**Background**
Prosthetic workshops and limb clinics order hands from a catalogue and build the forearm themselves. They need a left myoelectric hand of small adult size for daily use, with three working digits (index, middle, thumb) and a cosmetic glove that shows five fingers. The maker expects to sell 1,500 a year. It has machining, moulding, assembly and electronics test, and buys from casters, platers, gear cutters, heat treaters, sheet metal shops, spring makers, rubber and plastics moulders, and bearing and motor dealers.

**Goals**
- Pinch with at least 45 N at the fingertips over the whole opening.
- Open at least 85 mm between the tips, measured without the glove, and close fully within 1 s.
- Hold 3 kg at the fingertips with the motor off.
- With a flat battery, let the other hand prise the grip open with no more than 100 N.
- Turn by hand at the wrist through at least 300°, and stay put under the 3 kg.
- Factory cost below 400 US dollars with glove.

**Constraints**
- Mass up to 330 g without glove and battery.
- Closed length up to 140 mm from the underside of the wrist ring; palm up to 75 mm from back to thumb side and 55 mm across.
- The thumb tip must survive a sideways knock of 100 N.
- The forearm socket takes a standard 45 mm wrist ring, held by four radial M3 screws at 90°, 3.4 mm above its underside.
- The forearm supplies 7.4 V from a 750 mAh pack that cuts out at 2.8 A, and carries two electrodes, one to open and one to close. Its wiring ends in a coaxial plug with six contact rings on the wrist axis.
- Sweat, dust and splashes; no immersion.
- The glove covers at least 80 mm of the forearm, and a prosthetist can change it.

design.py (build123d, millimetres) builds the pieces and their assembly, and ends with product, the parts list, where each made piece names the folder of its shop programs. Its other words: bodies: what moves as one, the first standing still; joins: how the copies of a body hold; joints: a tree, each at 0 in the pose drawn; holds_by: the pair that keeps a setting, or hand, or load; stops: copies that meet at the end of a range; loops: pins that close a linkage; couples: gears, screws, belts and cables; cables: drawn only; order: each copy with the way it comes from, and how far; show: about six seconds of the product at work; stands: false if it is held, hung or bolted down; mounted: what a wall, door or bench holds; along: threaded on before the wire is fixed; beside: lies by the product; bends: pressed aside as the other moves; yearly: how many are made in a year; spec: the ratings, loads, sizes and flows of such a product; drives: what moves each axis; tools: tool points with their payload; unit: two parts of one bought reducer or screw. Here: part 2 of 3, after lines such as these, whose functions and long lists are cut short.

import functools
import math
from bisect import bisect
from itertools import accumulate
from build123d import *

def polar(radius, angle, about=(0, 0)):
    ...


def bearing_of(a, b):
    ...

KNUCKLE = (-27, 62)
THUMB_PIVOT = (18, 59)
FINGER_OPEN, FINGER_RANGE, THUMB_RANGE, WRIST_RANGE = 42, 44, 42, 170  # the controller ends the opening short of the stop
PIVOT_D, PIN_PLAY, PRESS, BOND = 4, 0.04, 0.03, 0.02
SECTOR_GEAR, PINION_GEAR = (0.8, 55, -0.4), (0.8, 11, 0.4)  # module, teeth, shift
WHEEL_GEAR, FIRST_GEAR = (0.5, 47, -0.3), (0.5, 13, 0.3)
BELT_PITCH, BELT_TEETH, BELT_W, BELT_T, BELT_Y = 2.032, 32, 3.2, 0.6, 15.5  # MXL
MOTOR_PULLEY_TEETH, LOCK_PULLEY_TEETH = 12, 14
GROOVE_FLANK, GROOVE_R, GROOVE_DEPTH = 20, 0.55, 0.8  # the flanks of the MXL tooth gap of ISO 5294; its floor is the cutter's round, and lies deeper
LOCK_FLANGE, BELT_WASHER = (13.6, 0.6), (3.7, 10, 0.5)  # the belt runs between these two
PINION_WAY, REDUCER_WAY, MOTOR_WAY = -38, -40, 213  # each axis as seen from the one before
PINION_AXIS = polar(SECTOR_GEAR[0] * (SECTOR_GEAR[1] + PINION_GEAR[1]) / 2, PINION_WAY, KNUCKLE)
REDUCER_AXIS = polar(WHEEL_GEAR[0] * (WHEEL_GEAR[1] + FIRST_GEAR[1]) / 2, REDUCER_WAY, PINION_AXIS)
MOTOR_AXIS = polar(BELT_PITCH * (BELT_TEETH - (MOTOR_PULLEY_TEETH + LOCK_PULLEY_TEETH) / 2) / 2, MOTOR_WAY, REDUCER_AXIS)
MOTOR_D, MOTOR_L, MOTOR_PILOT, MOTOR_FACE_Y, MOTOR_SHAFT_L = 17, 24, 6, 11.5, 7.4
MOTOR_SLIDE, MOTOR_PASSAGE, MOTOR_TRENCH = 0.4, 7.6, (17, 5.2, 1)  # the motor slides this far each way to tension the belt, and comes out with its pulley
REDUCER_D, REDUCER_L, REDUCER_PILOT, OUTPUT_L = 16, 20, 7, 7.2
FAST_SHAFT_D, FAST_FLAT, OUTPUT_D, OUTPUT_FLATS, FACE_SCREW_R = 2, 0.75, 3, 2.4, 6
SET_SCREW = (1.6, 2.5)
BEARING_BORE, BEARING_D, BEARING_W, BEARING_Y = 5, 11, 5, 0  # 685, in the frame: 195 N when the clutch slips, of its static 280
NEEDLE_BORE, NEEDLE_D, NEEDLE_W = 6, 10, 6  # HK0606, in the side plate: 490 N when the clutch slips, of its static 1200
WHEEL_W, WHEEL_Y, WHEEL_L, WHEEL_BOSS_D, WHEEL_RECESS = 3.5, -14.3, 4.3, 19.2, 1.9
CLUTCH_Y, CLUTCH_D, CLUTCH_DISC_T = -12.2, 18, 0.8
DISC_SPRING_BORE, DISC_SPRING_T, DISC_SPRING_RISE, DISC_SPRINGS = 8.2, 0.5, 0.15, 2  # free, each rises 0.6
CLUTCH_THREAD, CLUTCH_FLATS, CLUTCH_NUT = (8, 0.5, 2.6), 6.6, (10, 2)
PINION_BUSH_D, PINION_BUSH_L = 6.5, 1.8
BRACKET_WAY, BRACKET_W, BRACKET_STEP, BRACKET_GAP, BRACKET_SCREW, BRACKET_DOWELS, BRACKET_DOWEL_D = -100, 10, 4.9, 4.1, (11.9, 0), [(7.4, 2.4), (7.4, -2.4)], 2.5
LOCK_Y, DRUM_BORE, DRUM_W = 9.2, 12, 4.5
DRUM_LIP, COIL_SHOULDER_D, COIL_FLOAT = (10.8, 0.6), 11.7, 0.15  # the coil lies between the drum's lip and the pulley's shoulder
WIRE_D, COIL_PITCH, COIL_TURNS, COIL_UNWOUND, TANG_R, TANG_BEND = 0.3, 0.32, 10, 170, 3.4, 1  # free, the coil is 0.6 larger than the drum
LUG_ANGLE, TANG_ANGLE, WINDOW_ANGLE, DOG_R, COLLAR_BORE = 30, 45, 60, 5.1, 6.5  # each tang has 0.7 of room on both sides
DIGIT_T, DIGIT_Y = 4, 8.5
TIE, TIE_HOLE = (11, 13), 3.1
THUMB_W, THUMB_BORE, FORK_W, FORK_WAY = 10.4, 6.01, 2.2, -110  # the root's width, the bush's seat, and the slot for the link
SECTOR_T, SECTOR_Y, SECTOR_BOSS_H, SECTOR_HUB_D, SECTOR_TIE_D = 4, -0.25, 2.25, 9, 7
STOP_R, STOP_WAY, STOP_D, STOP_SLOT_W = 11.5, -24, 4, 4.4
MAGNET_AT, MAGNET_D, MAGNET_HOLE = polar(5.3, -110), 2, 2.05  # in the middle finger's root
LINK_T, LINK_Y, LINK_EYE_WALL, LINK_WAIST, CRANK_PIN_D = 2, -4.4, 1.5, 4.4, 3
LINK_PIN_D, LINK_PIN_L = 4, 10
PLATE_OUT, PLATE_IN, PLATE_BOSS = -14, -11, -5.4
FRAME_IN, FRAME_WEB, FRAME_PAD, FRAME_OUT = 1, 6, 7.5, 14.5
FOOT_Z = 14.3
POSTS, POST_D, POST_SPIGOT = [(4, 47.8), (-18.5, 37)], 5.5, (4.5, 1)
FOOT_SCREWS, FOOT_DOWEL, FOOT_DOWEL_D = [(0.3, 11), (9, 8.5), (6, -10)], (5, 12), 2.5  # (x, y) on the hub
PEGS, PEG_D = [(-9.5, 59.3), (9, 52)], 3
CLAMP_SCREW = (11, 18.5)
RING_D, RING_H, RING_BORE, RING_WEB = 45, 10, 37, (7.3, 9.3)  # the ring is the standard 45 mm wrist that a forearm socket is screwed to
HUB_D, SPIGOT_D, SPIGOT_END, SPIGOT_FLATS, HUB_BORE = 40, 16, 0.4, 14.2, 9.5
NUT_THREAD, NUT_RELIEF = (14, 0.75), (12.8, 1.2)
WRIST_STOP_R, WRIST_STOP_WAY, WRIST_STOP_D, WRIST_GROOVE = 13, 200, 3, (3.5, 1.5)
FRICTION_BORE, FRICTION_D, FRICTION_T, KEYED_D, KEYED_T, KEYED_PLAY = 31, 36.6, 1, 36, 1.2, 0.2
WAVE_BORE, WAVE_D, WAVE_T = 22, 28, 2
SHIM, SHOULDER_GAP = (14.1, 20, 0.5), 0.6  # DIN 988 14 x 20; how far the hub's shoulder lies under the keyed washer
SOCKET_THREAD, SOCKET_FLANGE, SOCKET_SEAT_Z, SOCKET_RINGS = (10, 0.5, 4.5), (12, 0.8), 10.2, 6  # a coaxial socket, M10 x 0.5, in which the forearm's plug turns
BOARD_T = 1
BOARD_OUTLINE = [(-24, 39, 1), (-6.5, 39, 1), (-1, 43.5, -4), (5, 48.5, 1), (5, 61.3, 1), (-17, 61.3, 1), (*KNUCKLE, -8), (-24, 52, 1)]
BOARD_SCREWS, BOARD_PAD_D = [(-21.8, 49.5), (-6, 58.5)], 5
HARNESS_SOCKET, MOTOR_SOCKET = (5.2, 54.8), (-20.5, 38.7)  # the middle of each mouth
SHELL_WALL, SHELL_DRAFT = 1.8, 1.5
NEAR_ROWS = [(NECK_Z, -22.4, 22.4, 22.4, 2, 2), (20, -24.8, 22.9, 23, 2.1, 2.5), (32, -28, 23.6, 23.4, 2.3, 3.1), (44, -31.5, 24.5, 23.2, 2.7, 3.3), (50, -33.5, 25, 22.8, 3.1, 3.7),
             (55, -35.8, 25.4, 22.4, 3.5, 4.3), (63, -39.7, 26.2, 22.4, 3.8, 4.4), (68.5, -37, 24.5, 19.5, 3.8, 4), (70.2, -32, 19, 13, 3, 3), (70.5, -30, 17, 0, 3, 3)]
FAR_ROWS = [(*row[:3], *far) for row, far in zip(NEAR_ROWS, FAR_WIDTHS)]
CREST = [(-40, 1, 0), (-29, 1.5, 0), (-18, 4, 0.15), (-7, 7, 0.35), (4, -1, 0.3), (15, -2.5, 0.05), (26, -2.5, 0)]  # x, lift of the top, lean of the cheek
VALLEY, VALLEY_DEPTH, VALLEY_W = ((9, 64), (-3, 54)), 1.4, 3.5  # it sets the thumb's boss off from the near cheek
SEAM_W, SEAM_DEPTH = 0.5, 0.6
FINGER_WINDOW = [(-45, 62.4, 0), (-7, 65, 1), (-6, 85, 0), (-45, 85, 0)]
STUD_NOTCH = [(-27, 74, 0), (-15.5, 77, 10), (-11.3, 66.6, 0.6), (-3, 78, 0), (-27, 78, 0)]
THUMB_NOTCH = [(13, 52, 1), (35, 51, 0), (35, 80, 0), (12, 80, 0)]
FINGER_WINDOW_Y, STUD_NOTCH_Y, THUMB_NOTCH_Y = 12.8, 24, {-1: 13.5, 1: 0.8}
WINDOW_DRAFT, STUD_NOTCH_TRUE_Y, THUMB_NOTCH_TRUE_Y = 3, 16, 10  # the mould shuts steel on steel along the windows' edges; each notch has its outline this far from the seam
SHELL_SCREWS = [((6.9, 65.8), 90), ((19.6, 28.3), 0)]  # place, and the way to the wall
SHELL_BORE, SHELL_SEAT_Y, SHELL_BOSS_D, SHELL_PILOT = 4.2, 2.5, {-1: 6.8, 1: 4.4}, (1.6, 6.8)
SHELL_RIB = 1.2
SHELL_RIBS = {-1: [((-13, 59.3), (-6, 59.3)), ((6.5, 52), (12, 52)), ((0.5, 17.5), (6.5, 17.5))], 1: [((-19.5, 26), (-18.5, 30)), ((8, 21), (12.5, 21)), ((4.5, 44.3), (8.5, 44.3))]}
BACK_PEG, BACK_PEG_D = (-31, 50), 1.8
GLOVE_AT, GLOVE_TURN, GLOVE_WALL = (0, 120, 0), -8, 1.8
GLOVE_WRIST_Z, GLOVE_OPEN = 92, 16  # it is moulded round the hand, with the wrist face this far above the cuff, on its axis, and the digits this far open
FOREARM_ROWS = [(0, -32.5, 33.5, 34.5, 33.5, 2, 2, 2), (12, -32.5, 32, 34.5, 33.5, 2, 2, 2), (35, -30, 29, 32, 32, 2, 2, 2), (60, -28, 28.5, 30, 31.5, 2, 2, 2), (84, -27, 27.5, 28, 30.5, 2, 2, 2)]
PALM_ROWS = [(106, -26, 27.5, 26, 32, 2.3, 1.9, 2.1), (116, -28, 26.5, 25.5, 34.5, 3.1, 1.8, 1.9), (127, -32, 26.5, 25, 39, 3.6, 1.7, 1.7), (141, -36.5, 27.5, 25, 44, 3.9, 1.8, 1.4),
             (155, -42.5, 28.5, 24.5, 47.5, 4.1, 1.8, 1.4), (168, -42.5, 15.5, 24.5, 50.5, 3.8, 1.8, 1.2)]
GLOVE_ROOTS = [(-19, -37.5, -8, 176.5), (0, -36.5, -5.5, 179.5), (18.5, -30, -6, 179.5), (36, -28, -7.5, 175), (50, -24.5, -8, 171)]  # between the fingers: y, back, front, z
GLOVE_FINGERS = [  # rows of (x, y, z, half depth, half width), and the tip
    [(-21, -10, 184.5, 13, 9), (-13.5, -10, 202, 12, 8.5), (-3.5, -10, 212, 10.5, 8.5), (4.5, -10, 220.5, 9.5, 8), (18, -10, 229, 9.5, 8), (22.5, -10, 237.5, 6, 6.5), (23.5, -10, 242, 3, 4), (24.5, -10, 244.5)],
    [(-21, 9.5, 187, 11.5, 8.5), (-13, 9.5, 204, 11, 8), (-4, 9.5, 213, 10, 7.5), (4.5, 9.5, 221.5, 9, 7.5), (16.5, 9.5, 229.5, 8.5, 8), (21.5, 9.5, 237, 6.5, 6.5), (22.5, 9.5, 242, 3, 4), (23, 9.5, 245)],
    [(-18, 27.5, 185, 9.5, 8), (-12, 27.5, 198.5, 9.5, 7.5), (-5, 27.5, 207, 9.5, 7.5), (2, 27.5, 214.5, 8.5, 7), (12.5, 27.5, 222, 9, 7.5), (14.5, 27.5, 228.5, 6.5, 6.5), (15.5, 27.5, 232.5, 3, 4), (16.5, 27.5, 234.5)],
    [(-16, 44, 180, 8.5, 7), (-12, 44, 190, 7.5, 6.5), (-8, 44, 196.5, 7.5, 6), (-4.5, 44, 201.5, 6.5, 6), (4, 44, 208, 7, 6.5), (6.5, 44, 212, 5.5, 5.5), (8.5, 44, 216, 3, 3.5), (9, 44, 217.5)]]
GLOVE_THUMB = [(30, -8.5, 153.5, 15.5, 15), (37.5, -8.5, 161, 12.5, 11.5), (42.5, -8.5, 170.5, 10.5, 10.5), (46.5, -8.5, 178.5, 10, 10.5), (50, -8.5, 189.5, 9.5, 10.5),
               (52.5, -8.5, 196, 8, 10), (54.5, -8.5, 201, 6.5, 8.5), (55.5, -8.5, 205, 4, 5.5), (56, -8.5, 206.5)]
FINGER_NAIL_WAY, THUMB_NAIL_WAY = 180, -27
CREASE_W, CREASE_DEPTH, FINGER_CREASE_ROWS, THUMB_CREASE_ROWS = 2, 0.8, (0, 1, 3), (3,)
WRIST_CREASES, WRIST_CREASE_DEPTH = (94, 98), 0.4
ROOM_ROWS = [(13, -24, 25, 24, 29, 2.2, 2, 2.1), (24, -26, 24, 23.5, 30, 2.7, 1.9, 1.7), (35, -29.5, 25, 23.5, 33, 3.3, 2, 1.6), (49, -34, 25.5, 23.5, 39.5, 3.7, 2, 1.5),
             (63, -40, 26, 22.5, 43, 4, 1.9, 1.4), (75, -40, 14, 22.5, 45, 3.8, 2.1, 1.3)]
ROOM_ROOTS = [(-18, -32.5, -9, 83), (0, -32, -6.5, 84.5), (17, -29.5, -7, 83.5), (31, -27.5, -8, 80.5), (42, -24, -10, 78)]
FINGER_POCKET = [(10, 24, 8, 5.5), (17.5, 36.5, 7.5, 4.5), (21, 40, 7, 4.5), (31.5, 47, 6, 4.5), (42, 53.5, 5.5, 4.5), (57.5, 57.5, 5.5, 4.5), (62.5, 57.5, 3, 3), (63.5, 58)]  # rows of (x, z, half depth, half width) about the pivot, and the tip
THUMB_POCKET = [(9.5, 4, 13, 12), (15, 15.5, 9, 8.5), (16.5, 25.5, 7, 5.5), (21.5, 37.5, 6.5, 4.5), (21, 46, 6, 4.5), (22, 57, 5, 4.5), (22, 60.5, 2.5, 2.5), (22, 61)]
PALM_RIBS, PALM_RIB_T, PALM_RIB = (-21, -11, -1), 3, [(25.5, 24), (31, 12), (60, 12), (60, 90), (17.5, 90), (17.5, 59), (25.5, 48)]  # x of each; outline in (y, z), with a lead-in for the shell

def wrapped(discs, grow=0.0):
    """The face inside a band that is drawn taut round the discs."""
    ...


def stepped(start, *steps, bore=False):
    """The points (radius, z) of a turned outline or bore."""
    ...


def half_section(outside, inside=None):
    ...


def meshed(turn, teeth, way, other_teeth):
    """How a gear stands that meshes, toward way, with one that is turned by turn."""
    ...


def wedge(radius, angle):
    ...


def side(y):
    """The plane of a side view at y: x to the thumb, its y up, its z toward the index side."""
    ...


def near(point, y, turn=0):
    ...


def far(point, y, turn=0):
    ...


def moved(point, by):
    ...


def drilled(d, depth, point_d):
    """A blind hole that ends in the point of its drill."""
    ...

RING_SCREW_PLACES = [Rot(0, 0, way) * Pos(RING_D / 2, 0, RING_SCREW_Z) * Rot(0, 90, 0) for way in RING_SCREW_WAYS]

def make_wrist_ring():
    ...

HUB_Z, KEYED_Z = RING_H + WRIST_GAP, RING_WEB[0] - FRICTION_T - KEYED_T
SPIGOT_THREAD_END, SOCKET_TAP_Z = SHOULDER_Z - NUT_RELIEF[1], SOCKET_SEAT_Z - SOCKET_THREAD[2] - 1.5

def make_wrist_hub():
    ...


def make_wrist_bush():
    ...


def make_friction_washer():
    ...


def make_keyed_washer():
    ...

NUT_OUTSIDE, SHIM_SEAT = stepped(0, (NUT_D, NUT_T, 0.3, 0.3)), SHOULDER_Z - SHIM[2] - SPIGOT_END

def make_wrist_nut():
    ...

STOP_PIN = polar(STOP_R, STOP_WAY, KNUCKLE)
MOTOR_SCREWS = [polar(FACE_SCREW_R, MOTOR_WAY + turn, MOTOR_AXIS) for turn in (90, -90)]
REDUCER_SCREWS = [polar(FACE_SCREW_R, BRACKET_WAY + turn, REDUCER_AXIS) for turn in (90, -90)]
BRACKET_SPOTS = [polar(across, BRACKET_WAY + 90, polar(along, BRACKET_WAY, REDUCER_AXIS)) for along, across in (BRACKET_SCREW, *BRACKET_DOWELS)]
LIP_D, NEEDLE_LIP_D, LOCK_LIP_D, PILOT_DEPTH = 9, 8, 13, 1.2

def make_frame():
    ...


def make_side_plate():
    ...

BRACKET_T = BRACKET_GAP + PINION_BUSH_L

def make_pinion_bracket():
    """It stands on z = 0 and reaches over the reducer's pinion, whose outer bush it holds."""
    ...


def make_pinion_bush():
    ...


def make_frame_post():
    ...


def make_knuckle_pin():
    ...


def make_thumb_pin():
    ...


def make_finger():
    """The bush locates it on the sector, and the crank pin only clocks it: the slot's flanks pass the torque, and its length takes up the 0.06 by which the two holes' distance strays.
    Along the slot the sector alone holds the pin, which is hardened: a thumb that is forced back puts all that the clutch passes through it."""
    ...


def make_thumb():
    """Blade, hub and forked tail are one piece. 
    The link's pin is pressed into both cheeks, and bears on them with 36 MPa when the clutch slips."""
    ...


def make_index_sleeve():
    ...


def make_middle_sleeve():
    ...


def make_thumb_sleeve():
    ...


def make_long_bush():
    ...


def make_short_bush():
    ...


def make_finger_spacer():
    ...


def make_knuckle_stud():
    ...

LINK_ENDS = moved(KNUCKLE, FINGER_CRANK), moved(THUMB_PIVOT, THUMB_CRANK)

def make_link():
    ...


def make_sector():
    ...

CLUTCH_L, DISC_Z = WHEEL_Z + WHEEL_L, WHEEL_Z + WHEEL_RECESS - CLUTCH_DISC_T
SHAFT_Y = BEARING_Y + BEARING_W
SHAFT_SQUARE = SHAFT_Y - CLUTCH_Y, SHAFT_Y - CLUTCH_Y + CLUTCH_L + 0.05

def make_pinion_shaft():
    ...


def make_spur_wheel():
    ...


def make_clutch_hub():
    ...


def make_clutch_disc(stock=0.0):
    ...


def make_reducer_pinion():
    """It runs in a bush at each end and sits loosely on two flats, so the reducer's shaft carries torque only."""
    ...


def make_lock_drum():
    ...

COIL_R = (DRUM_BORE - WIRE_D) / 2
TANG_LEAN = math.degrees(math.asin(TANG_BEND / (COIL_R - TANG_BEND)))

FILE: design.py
TANG_END = math.sqrt((COIL_R - TANG_BEND) ** 2 - TANG_BEND**2)
COIL_ANGLE = 360 * COIL_TURNS - 2 * (TANG_ANGLE + TANG_LEAN)
COIL_RISE = COIL_PITCH * COIL_ANGLE / 360


def make_lock_spring():
    """It runs in grease. The pulley pushes its tangs together, and it slips at 0.7 mN m; the follower pushes them apart, and even at a friction of 0.05 it holds 13 mN m,
    where the slip clutch lets through 10.4 at the most. With the coil on the drum's lip, dog and lug reach 0.3 and more past its inner tang."""
    start, count, height = TANG_ANGLE + TANG_LEAN, 60 * COIL_TURNS, COIL_RISE
    elbow = polar(COIL_R - TANG_BEND, start)
    tang = [(polar(TANG_R, TANG_ANGLE), TANG_ANGLE), *((polar(TANG_BEND, way - 90, elbow), way) for way in (TANG_ANGLE + (90 + TANG_LEAN) * k / 4 for k in range(4)))]
    coil = [((*polar(COIL_R, turn := start + COIL_ANGLE * k / count), height * k / count), turn + 90) for k in range(count + 1)]
    stations = [*tang, *coil, *(((x, -y, height), 180 - way) for (x, y), way in tang[::-1])]
    with BuildPart() as spring:
        add(Solid.make_loft([Wire.make_circle(WIRE_D / 2, Plane(at, x_dir=(0, 0, 1), z_dir=polar(1, way))) for at, way in stations], ruled=True), clean=False)
    return spring.part


# The follower's and the lock pulley's z run outward from LOCK_Y.
LOCK_L, FOLLOWER_HUB_D, FOLLOWER_SLEEVE_D, FOLLOWER_BORE_L = DRUM_W, 4.4, 3.5, 6
LUG_OUTLINE = [(0, 0, FOLLOWER_HUB_D / 2), (*polar(3.6, -LUG_ANGLE - 21), -1.3), (*polar(6.5, -LUG_ANGLE), 0), (*polar(6.5, LUG_ANGLE), 0), (*polar(3.6, LUG_ANGLE + 21), -1.3)]
PULLEY_TEETH_Z = BELT_Y - 0.2 - LOCK_Y, BELT_Y + BELT_W + 0.2 - LOCK_Y
FOLLOWER_CLIP_Z, FOLLOWER_SCREW_Z = PULLEY_TEETH_Z[1] + BELT_WASHER[2] + 0.1, LOCK_L / 2
FOLLOWER_OUTSIDE = stepped(0, (2 * DOG_R, LOCK_L, 0, 0.3), (FOLLOWER_SLEEVE_D - PIN_PLAY, FOLLOWER_CLIP_Z), (2.3, FOLLOWER_CLIP_Z + 0.65), (FOLLOWER_SLEEVE_D - PIN_PLAY, FOLLOWER_CLIP_Z + 1.4, 0, 0.3))


def set_screw_place(z):
    """On +x, with its tip on the flat of a 2 mm shaft."""
    return Pos(FAST_FLAT + SET_SCREW[1], 0, z) * Rot(0, 90, 0)


def make_lock_follower():
    with BuildPart() as follower:
        revolve(half_section(FOLLOWER_OUTSIDE), Axis.Z)
        extrude(wrapped(LUG_OUTLINE), PULLEY_TEETH_Z[1] + 2, mode=Mode.INTERSECT)
        with Locations(Rot(180, 0, 0)):
            add(drilled(FAST_SHAFT_D, FOLLOWER_BORE_L, 1.8), mode=Mode.SUBTRACT)
        with Locations(set_screw_place(FOLLOWER_SCREW_Z)):
            Hole(SET_SCREW[0] / 2, depth=SET_SCREW[1] + FAST_FLAT)
    return follower.part


def pulley_d(teeth):
    return teeth * BELT_PITCH / math.pi - 0.51  # MXL: the pitch line lies 0.25 outside the pulley


def cut_grooves(teeth, start, end):
    """The tooth gaps of an MXL pulley."""
    reach, flare = pulley_d(teeth) / 2 - GROOVE_DEPTH + GROOVE_R, math.sin(math.radians(GROOVE_FLANK))
    gaps = [wrapped([(*polar(reach + out, 360 * k / teeth), GROOVE_R + out * flare) for out in (0, 1)]) for k in range(teeth)]
    return [Solid.extrude(Plane.XY.offset(start) * gap, (0, 0, end - start)) for gap in gaps]


# The flange guides the belt, and the shoulder closes the drum so that its grease stays in.
COIL_SHOULDER_Z = DRUM_LIP[1] + COIL_RISE + WIRE_D + COIL_FLOAT
LOCK_PULLEY_OUTSIDE = stepped(0.1, (2 * DOG_R, COIL_SHOULDER_Z, 0.3), (COIL_SHOULDER_D, PULLEY_TEETH_Z[0] - LOCK_FLANGE[1]), (LOCK_FLANGE[0], PULLEY_TEETH_Z[0]), (pulley_d(LOCK_PULLEY_TEETH), PULLEY_TEETH_Z[1]))
LOCK_PULLEY_INSIDE = stepped(0.1, (COLLAR_BORE, LOCK_L + 0.05), (FOLLOWER_SLEEVE_D, PULLEY_TEETH_Z[1], 0.3), bore=True)


def make_lock_pulley():
    with BuildPart() as pulley:
        revolve(half_section(LOCK_PULLEY_OUTSIDE, LOCK_PULLEY_INSIDE), Axis.Z)
        extrude(wedge(DOG_R + 1, WINDOW_ANGLE), LOCK_L + 0.05, mode=Mode.SUBTRACT)
        add(cut_grooves(LOCK_PULLEY_TEETH, *PULLEY_TEETH_Z), mode=Mode.SUBTRACT)
    return pulley.part


# The motor pulley's z runs outward from its hub. It has no flange, so it passes the frame.
MOTOR_PULLEY_Y = MOTOR_FACE_Y + 1.15
MOTOR_TEETH_Z = BELT_Y - 0.1 - MOTOR_PULLEY_Y, BELT_Y + BELT_W + 0.3 - MOTOR_PULLEY_Y
MOTOR_SCREW_Z = MOTOR_TEETH_Z[0] / 2
MOTOR_PULLEY_OUTSIDE = stepped(0, (pulley_d(MOTOR_PULLEY_TEETH), MOTOR_TEETH_Z[1], 0, 0.3))
MOTOR_PULLEY_INSIDE = stepped(0, (FAST_SHAFT_D, MOTOR_TEETH_Z[1], 0.2), bore=True)


def make_motor_pulley():
    with BuildPart() as pulley:
        revolve(half_section(MOTOR_PULLEY_OUTSIDE, MOTOR_PULLEY_INSIDE), Axis.Z)
        add(cut_grooves(MOTOR_PULLEY_TEETH, *MOTOR_TEETH_Z), mode=Mode.SUBTRACT)
        with Locations(set_screw_place(MOTOR_SCREW_Z)):
            Hole(SET_SCREW[0] / 2, depth=SET_SCREW[1] + FAST_FLAT)
    return pulley.part


def make_control_board():
    """Its x is the hand's x, and its y the hand's -z: the parts face the far shell."""
    with BuildPart() as board:
        extrude(wrapped([(x, -z, r) for x, z, r in BOARD_OUTLINE[::-1]]), BOARD_T)
        with Locations(*[(x, -z) for x, z in BOARD_SCREWS]):
            Hole(2.2 / 2)
    return board.part


# ================================================================ Shell
def blend(rows, t):
    """The values between the rows at t (0 to 1), on a smooth curve that starts on the first row and ends on the last."""
    rows = [[2 * a - b for a, b in zip(*rows[:2])], *rows, [2 * b - a for a, b in zip(*rows[-2:])]]
    k = min(max(int(t * (len(rows) - 3)), 0), len(rows) - 4)
    u = t * (len(rows) - 3) - k
    weights = ((1 - u) ** 3, 3 * u**3 - 6 * u**2 + 4, -3 * u**3 + 3 * u**2 + 3 * u + 1, u**3)
    return [sum(w * v for w, v in zip(weights, column)) / 6 for column in zip(*rows[k : k + 4])]


def evenly(line, count):
    """Points at even steps along a line, with both of its ends."""
    run = [0, *accumulate(math.dist(a, b) for a, b in zip(line, line[1:]))]
    spots = [(min(bisect(run, s := run[-1] * k / count), len(line) - 1), s) for k in range(count + 1)]
    return [tuple(a + (b - a) * (s - run[i - 1]) / (run[i] - run[i - 1]) for a, b in zip(line[i - 1], line[i])) for i, s in spots]


def arch(back, front, width, n_back, n_front, count):
    """Points at even steps along half of a full oval, from its front to its back."""
    fine = []
    for k in range(401):
        c, s = math.cos(k * math.pi / 400), math.sin(k * math.pi / 400) * (k < 400)
        power = 2 / (n_front if c > 0 else n_back)
        fine.append(((back + front) / 2 + (front - back) / 2 * math.copysign(abs(c) ** power, c), width * abs(s) ** power))
    return evenly(fine, count)


def valley(x, z):
    """How far the near cheek sinks at a point; the valley fades toward its lower end."""
    start, end = (Vector(*point) for point in VALLEY)
    along = min(max((Vector(x, z) - start).dot(end - start) / (end - start).length ** 2, 0), 1)
    return VALLEY_DEPTH * (1 - along**2) * math.exp(-(((Vector(x, z) - start - (end - start) * along).length / VALLEY_W) ** 2))


@functools.cache
def palm_body(hand, inset=0.0):
    """Half of the palm, on the near (-1) or far (1) side of the seam. With an inset it is the room inside, which runs past seam and neck."""
    rows, grid, past, count = FAR_ROWS if hand > 0 else NEAR_ROWS, [], inset / 2, 36
    for k in range(count + 1):
        z, back, front, width, *full = blend(rows, k / count)
        top, neck = min(max((k / count - 0.65) / 0.27, 0), 1) * math.pi / 2, max(1 - k / 4, 0)
        back, front, width = back + inset * math.cos(top), front - inset * math.cos(top), (width - inset * math.cos(top) + past) * (k < count)
        crown, line = min(max((z - 54) / (rows[-1][0] - 54), 0), 1) ** 1.5, []
        for x, y in arch(back, front, width, *full, 32):
            _, lift, lean = blend(CREST, (x - CREST[0][0]) / (CREST[-1][0] - CREST[0][0]))
            y = y * (1 - lean * crown) * (1 - (hand < 0) * valley(x, z) / rows[0][3]) - past
            draft = math.tan(math.radians(SHELL_DRAFT)) * y * (2 * x - back - front) / (front - back)
            line.append((x - draft, hand * y, z - inset * math.sin(top) + lift * crown + neck * (0.01 * y - past)))
        grid.append(line)
    skin = Face.make_surface_from_array_of_points(grid, tol=0.02, min_deg=3, max_deg=5)
    neck, *seam = skin.edges().sort_by(Axis.Z)
    chord = Edge.make_line(neck @ 0, neck @ 1)
    body = Solid(Shell([skin, Face(Wire([neck, chord])), Face(Wire([*seam, chord]))]))
    return body if body.volume > 0 else Solid(body.wrapped.Reversed())


def drafted(discs, start, end, draft, true_at=None):
    """A prism from y = start to y = end that grows by the draft; it has the discs' outline at its start, or at true_at."""
    slope, true_at = math.copysign(math.tan(math.radians(draft)), end - start), start if true_at is None else true_at
    discs = [(x, z, r or 0.5) for x, z, r in discs]
    return Solid.make_loft([(side(y) * wrapped(discs, slope * (y - true_at))).outer_wire() for y in (start, end)], ruled=True)


def cone(spot, start, end, d, draft=0.6):
    return (far if end > start else near)(spot, start) * Solid.make_cone(d / 2, d / 2 + abs(end - start) * math.tan(math.radians(draft)), abs(end - start))


def shell_windows(hand):
    """The openings for fingers, stud and thumb, which widen toward the seam."""
    windows = ((FINGER_WINDOW, FINGER_WINDOW_Y, FINGER_WINDOW_Y), (STUD_NOTCH, STUD_NOTCH_Y, STUD_NOTCH_TRUE_Y), (THUMB_NOTCH, THUMB_NOTCH_Y[hand], THUMB_NOTCH_TRUE_Y))
    return [drafted(outline, hand * depth, -hand, WINDOW_DRAFT, hand * true_at) for outline, depth, true_at in windows]


def shell_counterbores():
    return [cone(spot, -SHELL_SEAT_Y, -30, SHELL_BORE - 0.2) for spot, _ in SHELL_SCREWS]


def shell_bosses(hand):
    with BuildPart(mode=Mode.PRIVATE) as inside:
        for spot, d, way in (*((spot, SHELL_BOSS_D[hand], way) for spot, way in SHELL_SCREWS), (BACK_PEG, 4, 180)):
            add(drafted([(*spot, d / 2), (*polar(8, way, spot), d / 2)], 0, hand * 26, 0.6))
        for ends in SHELL_RIBS[hand]:  # between these the two halves grip side plate and frame
            add(drafted([(*end, SHELL_RIB / 2) for end in ends], FRAME_OUT if hand > 0 else PLATE_OUT, hand * 26, 0.6))
        if hand < 0:
            add([cone(spot, PLATE_IN - 1, -26, PEG_D - 0.1) for spot in PEGS])  # they locate the shell on the side plate
        add(palm_body(hand, SHELL_WALL / 2), mode=Mode.INTERSECT)
    return inside.part


def shell_holes(hand):
    if hand < 0:
        return [*(cone(spot, -SHELL_SEAT_Y - 1, 1, 2.2) for spot, _ in SHELL_SCREWS), cone(BACK_PEG, -3.5, 1, BACK_PEG_D + 0.05)]
    return [cone(spot, SHELL_PILOT[1], -1, SHELL_PILOT[0] - 0.1) for spot, _ in SHELL_SCREWS]


def shell_peg():
    return cone(BACK_PEG, -3, 1, BACK_PEG_D - 0.05)


def seam_groove(hand):
    """All that lies at the seam outside the groove's floor."""
    with BuildPart(mode=Mode.PRIVATE) as groove:
        with BuildSketch(side(0)):
            Rectangle(200, 200)
        extrude(amount=SEAM_W / 2, both=True)
        add(palm_body(hand, SEAM_DEPTH), mode=Mode.SUBTRACT)
    return groove.part


def shell_half(hand):
    bosses, groove = shell_bosses(hand), seam_groove(hand)
    with BuildPart() as shell:
        add(palm_body(hand))
        add(palm_body(hand, SHELL_WALL), mode=Mode.SUBTRACT)
        add(bosses)
        add([groove, *shell_windows(hand), *shell_holes(hand)], mode=Mode.SUBTRACT)
        if hand < 0:
            add(shell_counterbores(), mode=Mode.SUBTRACT)
        else:
            add(shell_peg())
    return shell.part


def make_near_shell():
    return shell_half(-1)


def make_far_shell():
    return shell_half(1)


# ================================================================ Glove: a smooth skin over a cage of four-sided faces
def mean(vectors):
    vectors = list(vectors)
    return sum(vectors, Vector()) / len(vectors)


def draw_out(points, quads, patch):
    """Draws a patch of the cage out by one band of faces; gives its new rim."""
    edges = {(quads[f][k - 1], quads[f][k]) for f in patch for k in range(4)}
    after = {a: b for a, b in edges if (b, a) not in edges}
    rim = [min(after)]
    while after[rim[-1]] != rim[0]:
        rim.append(after[rim[-1]])
    new = {v: len(points) + k for k, v in enumerate(rim)}
    points += [points[v] for v in rim]
    quads += [(v, after[v], new[after[v]], new[v]) for v in rim]
    for f in patch:
        quads[f] = tuple(new.get(v, v) for v in quads[f])
    return list(new.values())


def cage_normals(points, quads):
    found = [Vector()] * len(points)
    for q in quads:
        normal = (points[q[2]] - points[q[0]]).cross(points[q[3]] - points[q[1]]).normalized()
        for v in q:
            found[v] = found[v] + normal
    return [normal.normalized() for normal in found]


def grow_digit(points, quads, patch, rows, crease_rows=(), nail_way=0, nail_rows=0):
    """Grows a digit from a patch of the cage through its rows, with a fine crease across its +x side just after some of them; gives the faces of its nail."""
    path = [mean(points[v] for f in patch for v in quads[f]), *(Vector(*row[:3]) for row in rows)]
    for k, (*_, deep, wide) in enumerate(rows[:-1]):
        rim, way = draw_out(points, quads, patch), (path[k + 2] - path[k]).normalized()
        plane, step = Plane(path[k + 1], z_dir=way, x_dir=Vector(0, 1, 0).cross(way)), 2 * math.pi / len(rim)
        if k == 0:
            spots = [plane.to_local_coords(points[v] - path[0] + path[1]) for v in rim]
            lag = sum(complex(p.X, p.Y) * complex(math.cos(i * step), -math.sin(i * step)) for i, p in enumerate(spots))
            start, loose = math.atan2(lag.imag, lag.real), 3 / (2 + math.cos(step))
        last, ring = [points[v] for v in rim], [plane.from_local_coords((loose * deep * math.cos(start + i * step), loose * wide * math.sin(start + i * step), 0)) for i in range(len(rim))]
        for along, sink in ((CREASE_W / 2, CREASE_DEPTH), (CREASE_W, 0)) if k - 1 in crease_rows else ():
            for v, a, b in zip(rim, last, ring):
                inward = (path[k] - a).normalized()
                points[v] = a + (b - a).normalized() * along + inward * sink * min(max(0.4 - inward.X, 0), 1)
            rim = draw_out(points, quads, patch)
        for v, point in zip(rim, ring):
            points[v] = point
    for v in {v for f in patch for v in quads[f]} - set(rim):
        points[v] = path[-1] + (mean(points[w] for f in patch if v in quads[f] for w in quads[f] if w in rim) - path[-2]) * 0.5
    count = len(rim)
    facing = sorted(range(count), key=lambda i: -Vector(polar(1, nail_way)).dot((mean(points[v] for v in quads[i - count]) - path[-2]).normalized()))
    return [len(quads) - count * band + i for band in range(1, nail_rows + 1) for i in facing[: count // 4]]


def girth(z, back, front, near_w, far_w, near_full, back_full, front_full):
    """The 20 points of the cage round one row, from the middle of the thumb's side over the front."""
    near_half = [(x, -y) for x, y in arch(back, front, near_w, near_full, near_full, 60)]
    line, loose = near_half[30:0:-1] + arch(back, front, far_w, back_full, front_full, 60) + near_half[59:29:-1], 3 / (2 + math.cos(math.pi / 10))
    return [Vector(loose * x, loose * y, z) for x, y in evenly(line, 20)[:-1]]


def wrist_creases(below, above):
    """Three rings of the cage for each crease across the front of the wrist."""
    rings = []
    for z in WRIST_CREASES:
        for along, sink in ((-CREASE_W / 2, 0), (0, WRIST_CREASE_DEPTH), (CREASE_W / 2, 0)):
            ring = [a + (b - a) * ((z + along - a.Z) / (b.Z - a.Z)) for a, b in zip(below, above)]
            rings.append([p - Vector(sink * min(max(3 * p.X / math.hypot(p.X, p.Y) - 1, 0), 1), 0, 0) for p in ring])
    return rings


def palm_cage(rings, roots):
    """Forearm and palm, closed by a top of 8 x 2 faces, which come last. One more ring lies under the floor and only squares the cuff."""
    points = [p for ring in ([Vector(p.X, p.Y, -p.Z) for p in rings[1]], *rings) for p in ring]
    spots = [(0, 1), *((k, 0) for k in range(9)), (8, 1), *((k, 2) for k in range(8, -1, -1)), *((k, 1) for k in range(1, 8))]
    top = {spot: len(points) + i for i, spot in enumerate(spots)}
    for k, j in spots:
        y, back, front, z = [(a + b) / 2 for a, b in zip(roots[k // 2], roots[(k + 1) // 2])]
        edge = 2 * ((k == 8) - (k == 0))
        points.append([Vector(front - abs(edge), y, z - 2 * (k % 2)), Vector((back + front) / 2, y + edge, z + 2), Vector(back + abs(edge), y, z + 2)][j])
    quads = [(20 * r + k, 20 * r + (k + 1) % 20, 20 * r + 20 + (k + 1) % 20, 20 * r + 20 + k) for r in range(len(rings) + 1) for k in range(20)]
    return points, quads + [(top[k, j], top[k + 1, j], top[k + 1, j + 1], top[k, j + 1]) for k in range(8) for j in range(2)]


def thumb_patch(top):
    return [top - 20 * r + k for r in (2, 3, 4) for k in (2, 3, 4)]


def outer_cage():
    """The fingers grow from the top, the thumb from the front; each gets its nail."""
    forearm, palm = [girth(*row) for row in FOREARM_ROWS], [girth(*row) for row in PALM_ROWS]
    points, quads = palm_cage([*forearm, *wrist_creases(forearm[-1], palm[0]), *palm], GLOVE_ROOTS)
    top = len(quads) - 16
    nails = [grow_digit(points, quads, range(top + 4 * k, top + 4 * k + 4), rows, FINGER_CREASE_ROWS, FINGER_NAIL_WAY, 2) for k, rows in enumerate(GLOVE_FINGERS)]
    nails.append(grow_digit(points, quads, thumb_patch(top), GLOVE_THUMB, THUMB_CREASE_ROWS, THUMB_NAIL_WAY, 3))
    normals = cage_normals(points, quads)
    for nail in nails:
        way = mean(normals[v] for f in nail for v in quads[f])
        for shrink, rise in ((0.08, -0.6), (0.08, 0.9)):
            middle = mean(points[v] for f in nail for v in quads[f])
            for v in draw_out(points, quads, nail):
                points[v] += (middle - points[v]) * shrink + way * rise
    return points, quads


def pocket(rows, pivot, y, turn):
    """The rows of a digit's pocket, as the hand lies in the glove."""
    spots = [polar(math.hypot(x, z), bearing_of((0, 0), (x, z)) + turn, pivot) for x, z, *_ in rows]
    return [(x, y, GLOVE_WRIST_Z + z, *row[2:]) for (x, z), row in zip(spots, rows)]


def inner_cage():
    forearm = [girth(z, back + GLOVE_WALL, front - GLOVE_WALL, near_w - GLOVE_WALL, far_w - GLOVE_WALL, *full) for z, back, front, near_w, far_w, *full in FOREARM_ROWS]
    points, quads = palm_cage([*forearm, *(girth(GLOVE_WRIST_Z + z, *row) for z, *row in ROOM_ROWS)], [(*row, GLOVE_WRIST_Z + z) for *row, z in ROOM_ROOTS])
    top = len(quads) - 16
    for k, y in enumerate((-DIGIT_Y, DIGIT_Y)):
        grow_digit(points, quads, range(top + 4 * k, top + 4 * k + 4), pocket(FINGER_POCKET, KNUCKLE, y, GLOVE_OPEN))
    grow_digit(points, quads, thumb_patch(top), pocket(THUMB_POCKET, THUMB_PIVOT, -DIGIT_Y, -GLOVE_OPEN * THUMB_RANGE / FINGER_RANGE))
    return points, quads


@functools.cache
def skinned(cage):
    """The smooth solid over a cage, closed at the cuff."""
    points, quads = cage()
    round_it = [[] for _ in points]
    for q in quads:
        for k in range(4):
            round_it[q[k]].append((q[k - 3], q[k - 2], q[k - 1]))
    ahead, behind, corner = {}, {}, {}
    for v, faces in enumerate(round_it):
        for after, across, before in faces:
            ahead[v, after] = behind[v, before] = (points[v] * len(faces) + (points[after] + points[before]) * 2 + points[across]) / (len(faces) + 5)
        corner[v] = mean(ahead[v, after] for after, _, _ in faces)
    edge = lambda v, w: (ahead[v, w] + behind[v, w]) / 2
    faces = [Face.make_bezier_surface([[corner[a], edge(a, d), edge(d, a), corner[d]], [edge(a, b), ahead[a, b], ahead[d, a], edge(d, c)],
                                       [edge(b, a), ahead[b, c], ahead[c, d], edge(c, d)], [corner[b], edge(b, c), edge(c, b), corner[c]]]) for a, b, c, d in quads[20:]]
    return Solid(Shell([*faces, Face(Wire([face.edges().sort_by(Axis.Z)[0] for face in faces[:20]]))]))


@functools.cache
def glove_room():
    with BuildPart(mode=Mode.PRIVATE) as room:
        add(skinned(inner_cage), clean=False)
        with BuildSketch(*(Plane.YZ.offset(x) for x in PALM_RIBS)):
            with Locations((0, GLOVE_WRIST_Z)):
                Polygon(*PALM_RIB, align=None)
        extrude(amount=PALM_RIB_T / 2, both=True, clean=False, mode=Mode.SUBTRACT)
    return room.part


def make_glove():
    room = glove_room()
    with BuildPart() as glove:
        add(skinned(outer_cage), clean=False)
        add(room, clean=False, mode=Mode.SUBTRACT)
    return glove.part


# ================================================================ Bought parts
UP, DOWN = (Align.CENTER, Align.CENTER, Align.MIN), (Align.CENTER, Align.CENTER, Align.MAX)


def make_pan_screw(d, length, head_d, head_h):
    with BuildPart() as screw:
        revolve(half_section(stepped(-length, (d, 0, 0.12 * d), (head_d, head_h))), Axis.Z)
        fillet(screw.edges().sort_by(Axis.Z)[-1], 0.6 * head_h)
        with BuildSketch(Plane.XY.offset(head_h)):
            Rectangle(0.55 * head_d, 0.13 * head_d)
            Rectangle(0.13 * head_d, 0.55 * head_d)
        extrude(amount=-0.55 * head_h, mode=Mode.SUBTRACT)
    return screw.part


def make_countersunk_screw(d, length):
    with BuildPart() as screw:
        revolve(half_section([(0.4 * d, -length), (d / 2, 0.1 * d - length), (d / 2, -0.62 * d), (1.12 * d, 0)]), Axis.Z)
        with BuildSketch():
            RegularPolygon(0.3 * d, 6, major_radius=False)
        extrude(amount=-0.4 * d, mode=Mode.SUBTRACT)
    return screw.part


def make_set_screw(d, length):
    with BuildPart() as screw:
        revolve(half_section(stepped(-length, (d, 0, 0.12 * d))), Axis.Z)
        with BuildSketch():
            RegularPolygon(0.22 * d, 6, major_radius=False)
        extrude(amount=-0.4 * length, mode=Mode.SUBTRACT)
    return screw.part


def make_clutch_nut():
    with BuildPart() as nut:
        with BuildSketch():
            RegularPolygon(CLUTCH_NUT[0] / 2, 6, major_radius=False)
            Circle(CLUTCH_THREAD[0] / 2, mode=Mode.SUBTRACT)
        extrude(amount=CLUTCH_NUT[1])
    return nut.part

def make_needle_bearing():
    with BuildPart() as bearing:
        revolve(half_section(stepped(0, (NEEDLE_D, NEEDLE_W, 0.4, 0.4)), stepped(0, (NEEDLE_BORE + 0.03, NEEDLE_W, 0.2, 0.2), bore=True)), Axis.Z)
    return bearing.part


def make_dowel(d, length):
    with BuildPart() as dowel:
        revolve(half_section(stepped(0, (d, length, d / 10, d / 10))), Axis.Z)
    return dowel.part


def make_magnet():
    with BuildPart() as magnet:
        revolve(half_section(stepped(0, (MAGNET_D, DIGIT_T, 0.15, 0.15))), Axis.Z)
    return magnet.part


def make_disc_spring():
    """As it is fitted: its rim stands on z = 0."""
    with BuildPart() as spring:
        edges = ([(d / 2, z), (d / 2, z + DISC_SPRING_T)] for d, z in ((CLUTCH_D, 0), (DISC_SPRING_BORE, DISC_SPRING_RISE)))
        revolve(half_section(*edges), Axis.Z)
    return spring.part


def make_plain_ring(bore, outside, width):
    with BuildPart() as ring:
        Cylinder(outside / 2, width, align=UP)
        Hole(bore / 2)
    return ring.part


def make_bearing_ring(bore, outside):
    with BuildPart() as ring:
        revolve(half_section(stepped(0, (outside, BEARING_W, 0.2, 0.2)), stepped(0, (bore, BEARING_W, 0.2, 0.2), bore=True)), Axis.Z)
    return ring.part


def make_clip(groove, outside):
    with BuildPart() as clip:
        with BuildSketch():
            Circle(outside / 2)
            Circle(groove / 2, mode=Mode.SUBTRACT)
            Polygon((0, -0.4 * groove), (outside, -0.6 * groove), (outside, 0.6 * groove), (0, 0.4 * groove), align=None, mode=Mode.SUBTRACT)
        extrude(amount=0.6)
    return clip.part


def face_threads(depth):
    return [{"male": False, "d": 2, "pitch": 0.4, "from": [0, way * FACE_SCREW_R, 0], "to": [0, way * FACE_SCREW_R, -depth]} for way in (1, -1)]


def make_motor():
    with BuildPart() as motor:
        revolve(half_section(stepped(-MOTOR_L, (MOTOR_D, 0, 0.3, 0.3), (MOTOR_PILOT - 0.04, 1, 0, 0.2))), Axis.Z)
        add(Solid.revolve(half_section(stepped(2 - MOTOR_L, (13.4, -4.5), (FAST_SHAFT_D + 0.04, 1))), 360, Axis.Z), mode=Mode.SUBTRACT)
        with GridLocations(0, 2 * FACE_SCREW_R, 1, 2):
            Hole(2 / 2, depth=3.5)
        with Locations((0, 4, -MOTOR_L), (0, -4, -MOTOR_L)):
            Box(1.5, 0.4, 1.4, align=DOWN)  # solder tabs
    return motor.part


def make_motor_rotor():
    with BuildPart() as rotor:
        revolve(half_section(stepped(2.05 - MOTOR_L, (13, -4.55), (FAST_SHAFT_D - BOND, MOTOR_SHAFT_L, 0, 0.2))), Axis.Z)
        with Locations((FAST_FLAT, 0, 1.1)):
            Box(FAST_SHAFT_D, FAST_SHAFT_D, MOTOR_SHAFT_L, align=(Align.MIN, Align.CENTER, Align.MIN), mode=Mode.SUBTRACT)
    return rotor.part


def make_reducer():
    with BuildPart() as case:
        inside = stepped(-REDUCER_L, (FAST_SHAFT_D + 0.04, 2 - REDUCER_L), (12.4, -4.5), (OUTPUT_D + 0.04, 1), bore=True)
        revolve(half_section(stepped(-REDUCER_L, (REDUCER_D - 0.05, 0, 0.3, 0.3), (REDUCER_PILOT - 0.04, 1, 0, 0.2)), inside), Axis.Z)
        with GridLocations(0, 2 * FACE_SCREW_R, 1, 2):
            Hole(2 / 2, depth=3.5)
    return case.part


def make_reducer_output():
    with BuildPart() as output:
        revolve(half_section(stepped(-12, (12, -4.55), (OUTPUT_D, OUTPUT_L, 0, 0.2))), Axis.Z)
        with BuildSketch(Plane.XY.offset(PILOT_DEPTH - 0.1)):
            with GridLocations(OUTPUT_FLATS + 1, 0, 2, 1):
                Rectangle(1, OUTPUT_D)
        extrude(amount=OUTPUT_L, mode=Mode.SUBTRACT)
    return output.part


def make_reducer_input():
    with BuildPart() as shaft:
        end = PLATE_IN - LOCK_Y - FOLLOWER_BORE_L  # the follower stops on the shaft's end
        revolve(half_section(stepped(end, (FAST_SHAFT_D - BOND, 2.05 - REDUCER_L), (12, -12.05))), Axis.Z)
        with Locations((FAST_FLAT, 0, -REDUCER_L - 0.3)):
            Box(FAST_SHAFT_D, FAST_SHAFT_D, REDUCER_L, align=(Align.MIN, Align.CENTER, Align.MAX), mode=Mode.SUBTRACT)
    return shaft.part


def make_belt():
    with BuildPart() as belt:
        pulleys = [(*MOTOR_AXIS, pulley_d(MOTOR_PULLEY_TEETH) / 2), (*REDUCER_AXIS, pulley_d(LOCK_PULLEY_TEETH) / 2)]
        extrude(wrapped(pulleys, BELT_T), BELT_W)
        extrude(wrapped(pulleys, 0.01), BELT_W, mode=Mode.SUBTRACT)  # its teeth are left out
    return belt.part


def make_wrist_socket():
    """Its flange stands on z = 0; each step of its mouth is one contact ring."""
    mouth, (d, _, length) = SPIGOT_END + 0.2 - SOCKET_SEAT_Z, SOCKET_THREAD
    with BuildPart() as socket:
        revolve(half_section(stepped(mouth, (HUB_BORE - 0.2, -length, 0.3), (d, 0, 0.3), SOCKET_FLANGE)), Axis.Z)
        revolve(half_section(stepped(mouth, *((7 - k, mouth + 1.4 * (k + 1)) for k in range(SOCKET_RINGS)))), Axis.Z, mode=Mode.SUBTRACT)
        with GridLocations(0, SOCKET_FLANGE[0], 1, 2):
            Box(1.5, 1.8, SOCKET_FLANGE[1], align=UP, mode=Mode.SUBTRACT)  # for a pin driver
    return socket.part


def make_board_socket(width, depth, height):
    """It stands on z = 0 with its mouth at x = 0, open to +x; the thicker wall on one side is its key."""
    with BuildPart() as socket:
        Box(depth, width, height, align=(Align.MAX, Align.CENTER, Align.MIN))
        with Locations((0, 0.2, height / 2)):
            Box(depth - 1, width - 1.2, height - 0.7, align=(Align.MAX, Align.CENTER, Align.CENTER), mode=Mode.SUBTRACT)
    return socket.part


def make_board_plug(width, depth, height):
    with BuildPart() as plug:
        with Locations((0, 0.2, height / 2)):
            Box(depth - 1.05, width - 1.17, height - 0.7, align=(Align.MAX, Align.CENTER, Align.CENTER))
        with Locations((0, 0, height / 2)):
            Box(1.5, width - 0.4, height - 0.1, align=(Align.MIN, Align.CENTER, Align.CENTER))
    return plug.part


HARNESS_D, CLAMP_REACH, CLAMP_T, CLAMP_WAY = 2.6, 5, 0.6, 135


def make_cable_clamp():
    with BuildPart() as clamp:
        with BuildSketch(Plane.XZ):
            with Locations((CLAMP_REACH, HARNESS_D / 2 + CLAMP_T)):
                Circle(HARNESS_D / 2 + CLAMP_T)
            with Locations((-2.4, 0)):
                Rectangle(CLAMP_REACH + 2.4, 2 * CLAMP_T, align=Align.MIN)
            with Locations((CLAMP_REACH, HARNESS_D / 2 + CLAMP_T)):
                Circle(HARNESS_D / 2, mode=Mode.SUBTRACT)
        extrude(amount=2, both=True)
        Hole(2.2 / 2)
    return clamp.part


# ================================================================ Assembly
INDEX_FACE_Y, BOARD_TOP_Y = -DIGIT_Y - DIGIT_T / 2, FRAME_PAD + BOARD_T
TIE_AT = moved(KNUCKLE, TIE)
PINION_TURN = meshed(0, SECTOR_GEAR[1], PINION_WAY, PINION_GEAR[1])
FIRST_TURN = meshed(PINION_TURN, WHEEL_GEAR[1], REDUCER_WAY, FIRST_GEAR[1])
TANG_HALF = math.degrees(WIRE_D / 2 / TANG_R)  # the lock stands as the motor leaves it: window on tang, tang on lug
LOST_MOTION = round(2 * (WINDOW_ANGLE - LUG_ANGLE - 2 * TANG_HALF), 1)
FOLLOWER_TURN = TANG_ANGLE - LUG_ANGLE - TANG_HALF
BRACKET_Y = PLATE_OUT - BRACKET_GAP
HARNESS_SIZE, MOTOR_LEAD_SIZE = (10, 4.3, 2.9), (4.2, 4.5, 1.6)

if __name__ == "__main__":
    finger, long_bush, post = make_finger(), make_long_bush(), make_frame_post()
    ring_screw, shell_screw, small_screw = make_pan_screw(3, 6, 6, 2.4), make_pan_screw(2, 8, 3.8, 1.66), make_pan_screw(2, 5, 4, 1.6)
    foot_screw, post_screw, face_screw = make_countersunk_screw(2.5, 10), make_countersunk_screw(2.5, 20), make_countersunk_screw(2, 5)
    friction_washer, pinion_bush, bracket_dowel = make_friction_washer(), make_pinion_bush(), make_dowel(BRACKET_DOWEL_D, 6)
    shaft_clip, set_screw, disc_spring = make_clip(2.3, 6), make_set_screw(*SET_SCREW), make_disc_spring()
    assembly = Compound(children=[
        Location() * make_wrist_ring(),  # Wrist ring-1
        *[place * ring_screw for place in RING_SCREW_PLACES],  # Ring screw
        Location() * make_wrist_bush(),  # Wrist bush-1
        Pos(0, 0, SOCKET_SEAT_Z) * make_wrist_socket(),  # Wrist socket-1
        Location() * make_wrist_hub(),  # Wrist hub-1
        *[Pos(0, 0, z) * friction_washer for z in (RING_WEB[0] - FRICTION_T, RING_H)],  # Friction washer
        Pos(0, 0, KEYED_Z) * make_keyed_washer(),  # Keyed washer-1
        Pos(0, 0, KEYED_Z - WAVE_T) * make_plain_ring(WAVE_BORE, WAVE_D, WAVE_T),  # Wave spring-1
        Pos(0, 0, SPIGOT_END + SHIM_SEAT) * make_plain_ring(*SHIM),  # Wrist shim-1
        Pos(0, 0, SPIGOT_END) * make_wrist_nut(),  # Wrist nut-1
        Pos(*polar(WRIST_STOP_R, WRIST_STOP_WAY), RING_H - 1.2) * make_dowel(WRIST_STOP_D, 6),  # Wrist stop pin-1
        Pos(*FOOT_DOWEL, FOOT_Z - 3.5) * make_dowel(FOOT_DOWEL_D, 8),  # Foot dowel-1
        *[Pos(*spot, HUB_Z + 0.05) * Rot(180, 0, 0) * foot_screw for spot in FOOT_SCREWS],  # Foot screw
        Location() * make_frame(),  # Frame-1
        Location() * make_side_plate(),  # Side plate-1
        *[far(spot, PLATE_IN) * post for spot in POSTS],  # Frame post
        *[near(spot, PLATE_OUT + 0.05) * post_screw for spot in POSTS],  # Post screw
        far(STOP_PIN, PLATE_OUT) * make_dowel(STOP_D, FRAME_WEB - PLATE_OUT),  # Stop pin-1
        far(KNUCKLE, 0) * make_knuckle_pin(),  # Knuckle pin-1
        far(THUMB_PIVOT, 0) * make_thumb_pin(),  # Thumb pin-1
        near(KNUCKLE, -DIGIT_Y) * finger,  # Finger-1
        near(KNUCKLE, DIGIT_Y) * finger,  # Finger-2
        near(KNUCKLE, -DIGIT_Y) * make_index_sleeve(),  # Index sleeve-1
        near(KNUCKLE, DIGIT_Y) * make_middle_sleeve(),  # Middle sleeve-1
        *[far(spot, INDEX_FACE_Y) * long_bush for spot in (KNUCKLE, THUMB_PIVOT)],  # Long bush
        near(KNUCKLE, -INDEX_FACE_Y) * make_short_bush(),  # Short bush-1
        far(moved(KNUCKLE, MAGNET_AT), DIGIT_Y - DIGIT_T / 2) * make_magnet(),  # Magnet-1
        near(KNUCKLE, SECTOR_Y) * make_sector(),  # Sector-1
        far(TIE_AT, SECTOR_Y) * make_finger_spacer(),  # Finger spacer-1
        near(TIE_AT, INDEX_FACE_Y) * make_knuckle_stud(),  # Knuckle stud-1
        far(TIE_AT, -INDEX_FACE_Y) * make_pan_screw(3, 25, 5.6, 2.4),  # Tie screw-1
        far(LINK_ENDS[0], INDEX_FACE_Y + 0.1) * make_dowel(CRANK_PIN_D, 10),  # Crank pin-1
        near(LINK_ENDS[0], LINK_Y, bearing_of(*LINK_ENDS)) * make_link(),  # Link-1
        far(LINK_ENDS[1], INDEX_FACE_Y + (THUMB_W - LINK_PIN_L) / 2) * make_dowel(LINK_PIN_D, LINK_PIN_L),  # Link pin-1
        near(THUMB_PIVOT, -DIGIT_Y) * make_thumb(),  # Thumb-1
        near(THUMB_PIVOT, -DIGIT_Y) * make_thumb_sleeve(),  # Thumb sleeve-1
        near(PINION_AXIS, SHAFT_Y, PINION_TURN) * make_pinion_shaft(),  # Pinion shaft-1
        far(PINION_AXIS, BEARING_Y) * make_bearing_ring(BEARING_BORE, 6.9),  # Bearing inner ring-1
        far(PINION_AXIS, BEARING_Y) * make_bearing_ring(7, BEARING_D),  # Bearing outer ring-1
        near(PINION_AXIS, PLATE_BOSS) * make_needle_bearing(),  # Needle bearing-1
        near(PINION_AXIS, CLUTCH_Y, PINION_TURN) * make_clutch_hub(),  # Clutch hub-1
        near(PINION_AXIS, WHEEL_Y, PINION_TURN) * make_spur_wheel(),  # Spur wheel-1
        near(PINION_AXIS, CLUTCH_Y - DISC_Z, PINION_TURN) * make_clutch_disc(),  # Clutch disc-1
        *[far(PINION_AXIS, CLUTCH_Y - DISC_Z + k * DISC_SPRING_T) * disc_spring for k in range(DISC_SPRINGS)],  # Disc spring
        far(PINION_AXIS, CLUTCH_Y - DISC_Z + DISC_SPRINGS * DISC_SPRING_T + DISC_SPRING_RISE) * make_clutch_nut(),  # Clutch nut-1
        near(PINION_AXIS, SHAFT_Y - SHAFT_SQUARE[1] - 0.02) * shaft_clip,  # Shaft clip-1
        near(REDUCER_AXIS, PLATE_OUT + PINION_BUSH_L, FIRST_TURN) * make_reducer_pinion(),  # Reducer pinion-1
        *[near(REDUCER_AXIS, y) * pinion_bush for y in (PLATE_OUT + PINION_BUSH_L, BRACKET_Y)],  # Pinion bush
        near(REDUCER_AXIS, PLATE_OUT, BRACKET_WAY) * make_pinion_bracket(),  # Pinion bracket-1
        *[near(spot, PLATE_IN - 0.2) * bracket_dowel for spot in BRACKET_SPOTS[1:]],  # Bracket dowel
        near(BRACKET_SPOTS[0], PLATE_OUT - BRACKET_T + 0.05) * foot_screw,  # Bracket screw-1
        near(REDUCER_AXIS, PLATE_IN, BRACKET_WAY) * make_reducer(),  # Reducer-1
        near(REDUCER_AXIS, PLATE_IN, FIRST_TURN) * make_reducer_output(),  # Reducer output-1
        near(REDUCER_AXIS, PLATE_IN, FOLLOWER_TURN) * make_reducer_input(),  # Reducer input-1
        *[near(spot, PLATE_OUT + 0.06) * face_screw for spot in REDUCER_SCREWS],  # Face screw
        far(REDUCER_AXIS, LOCK_Y) * make_lock_drum(),  # Lock drum-1
        far(REDUCER_AXIS, LOCK_Y + DRUM_LIP[1] + WIRE_D / 2) * make_lock_spring(),  # Lock spring-1
        far(REDUCER_AXIS, LOCK_Y, FOLLOWER_TURN) * make_lock_follower(),  # Lock follower-1
        far(REDUCER_AXIS, LOCK_Y, FOLLOWER_TURN) * set_screw_place(FOLLOWER_SCREW_Z) * set_screw,  # Set screw-1
        far(REDUCER_AXIS, LOCK_Y, TANG_ANGLE - WINDOW_ANGLE + TANG_HALF) * make_lock_pulley(),  # Lock pulley-1
        far(REDUCER_AXIS, LOCK_Y + PULLEY_TEETH_Z[1] + 0.05) * make_plain_ring(*BELT_WASHER),  # Belt washer-1
        far(REDUCER_AXIS, LOCK_Y + FOLLOWER_CLIP_Z + 0.02) * shaft_clip,  # Shaft clip-2
        near((0, 0), BELT_Y + BELT_W) * make_belt(),  # Belt-1
        far(MOTOR_AXIS, MOTOR_PULLEY_Y) * make_motor_pulley(),  # Motor pulley-1
        far(MOTOR_AXIS, MOTOR_PULLEY_Y) * set_screw_place(MOTOR_SCREW_Z) * set_screw,  # Set screw-2
        far(MOTOR_AXIS, MOTOR_FACE_Y, MOTOR_WAY) * make_motor(),  # Motor-1
        far(MOTOR_AXIS, MOTOR_FACE_Y) * make_motor_rotor(),  # Motor rotor-1
        far((0, 0), FRAME_PAD) * make_control_board(),  # Control board-1
        *[far(spot, BOARD_TOP_Y) * small_screw for spot in BOARD_SCREWS],  # Small screw
        far(HARNESS_SOCKET, BOARD_TOP_Y) * make_board_socket(*HARNESS_SIZE),  # Harness socket-1
        far(HARNESS_SOCKET, BOARD_TOP_Y) * make_board_plug(*HARNESS_SIZE),  # Harness plug-1
        far(MOTOR_SOCKET, BOARD_TOP_Y, -90) * make_board_socket(*MOTOR_LEAD_SIZE),  # Motor socket-1
        far(MOTOR_SOCKET, BOARD_TOP_Y, -90) * make_board_plug(*MOTOR_LEAD_SIZE),  # Motor plug-1
        near(CLAMP_SCREW, FRAME_IN, CLAMP_WAY) * make_cable_clamp(),  # Cable clamp-1
        near(CLAMP_SCREW, FRAME_IN - 2 * CLAMP_T) * small_screw,  # Small screw-3
        *[far(spot, FRAME_OUT - MOTOR_TRENCH[2]) * small_screw for spot in MOTOR_SCREWS],  # Small screw
        Location() * make_near_shell(),  # Near shell-1
        Location() * make_far_shell(),  # Far shell-1
        *[near(spot, -SHELL_SEAT_Y) * shell_screw for spot, _ in SHELL_SCREWS],  # Shell screw
        Pos(GLOVE_AT) * Rot(0, 0, GLOVE_TURN) * make_glove(),  # Glove-1
    ])

GOLD, BEIGE, STEEL, BRIGHT = "#e0a010 aluminium", "#b8937d plastic", "steel", "stainless steel"
ALLOY, STAINLESS, GEAR_STEEL, CASE_STEEL = "aluminium 6061-T6", "stainless steel 303", "alloy steel 42CrMo4", "case-hardening steel 16MnCr5"
MOTOR = "coreless DC motor 17 x 24, 7.4 V, 3.4 ohm, 10500 rpm, 6.6 mN m/A, 1.8 A peak, with leads and a flat on its shaft"
REDUCER = "planetary reducer 16 x 20, 53:1, 0.6 N m peak, with flats on both shafts"
FROM_NEAR, FROM_FAR, FROM_ABOVE, FROM_BELOW = [0, -1, 0], [0, 1, 0], [0, 0, 1], [0, 0, -1]


def made(name, material, finish, **more):
    return {name: {"folder": name.lower().replace(" ", "_"), "material": material, "finish": finish, **more}}


def thread(male, d, pitch, start, end):
    return {"male": male, "d": d, "pitch": pitch, "from": [0, 0, start], "to": [0, 0, end]}


def put(way, *copies, travel=30):
    return {"put": list(copies), "from": list(way), "travel": travel}


def axis(point, way=-1):
    return {"at": [point[0], 0, point[1]], "axis": [0, way, 0]}


def spot(point, y):
    return [point[0], y, point[1]]


def copies(name, *numbers):
    return [f"{name}-{k}" for k in numbers]


def motor_lead(finish, way):
    """From a tab at the motor's rear, behind the gears and across the frame, to the plug."""
    tab, x = polar(4.7, MOTOR_WAY + 90 * way, MOTOR_AXIS), MOTOR_SOCKET[0] + 0.6 * way
    start = [["hand", spot(tab, -13.3), [-0.8, 0, 0.6]]] if way < 0 else [["hand", spot(tab, -13.3), [-0.9, 0, 0.4]], ["hand", [-16.5, -13.3, 26.5], [-0.7, 0.1, 0.7]]]
    return {"d": 0.9, "finish": finish, "through": [*start, ["hand", [-22.4, -8, 31.5 - 0.6 * way], [-0.3, 1, 0.1]], ["hand", [-23.2, 3, 32 - 0.6 * way], [0, 1, 0]], ["hand", [x, BOARD_TOP_Y + 0.8, MOTOR_SOCKET[1] - 1.5], [0, 0, 1]]]}


product = {
    "name": "Myoelectric three-digit hand with cosmetic glove",
    "yearly": 1500,
    "pieces": {
        **made("Wrist ring", ALLOY, GOLD), **made("Wrist hub", ALLOY, GOLD, threads=[thread(True, *NUT_THREAD, SPIGOT_END, SPIGOT_THREAD_END), thread(False, *SOCKET_THREAD[:2], SOCKET_SEAT_Z, SOCKET_TAP_Z)]),
        **made("Wrist bush", "acetal (POM)", "white plastic"), **made("Friction washer", "acetal (POM)", "white plastic"), **made("Keyed washer", "stainless steel 304", BRIGHT),
        **made("Wrist nut", ALLOY, GOLD, threads=[thread(False, *NUT_THREAD, 0, SHIM_SEAT)]),
        **made("Frame", ALLOY, GOLD), **made("Side plate", ALLOY, GOLD), **made("Frame post", ALLOY, GOLD), **made("Pinion bracket", ALLOY, GOLD),
        **made("Clutch hub", "phosphor bronze", "bronze", threads=[thread(True, *CLUTCH_THREAD[:2], 0, CLUTCH_THREAD[2])]), **made("Clutch disc", "phosphor bronze", "bronze"), **made("Pinion bush", "phosphor bronze", "bronze"),
        **made("Knuckle pin", "stainless steel 420", BRIGHT), **made("Thumb pin", "stainless steel 420", BRIGHT),
        **made("Finger", ALLOY, GOLD), **made("Thumb", ALLOY, GOLD), **made("Finger spacer", ALLOY, GOLD), **made("Knuckle stud", STAINLESS, BRIGHT),
        **made("Index sleeve", "silicone", "clear"), **made("Middle sleeve", "silicone", "clear"), **made("Thumb sleeve", "silicone", "clear"),
        **made("Long bush", "phosphor bronze", "bronze"), **made("Short bush", "phosphor bronze", "bronze"), **made("Link", "phosphor bronze", "bronze"),
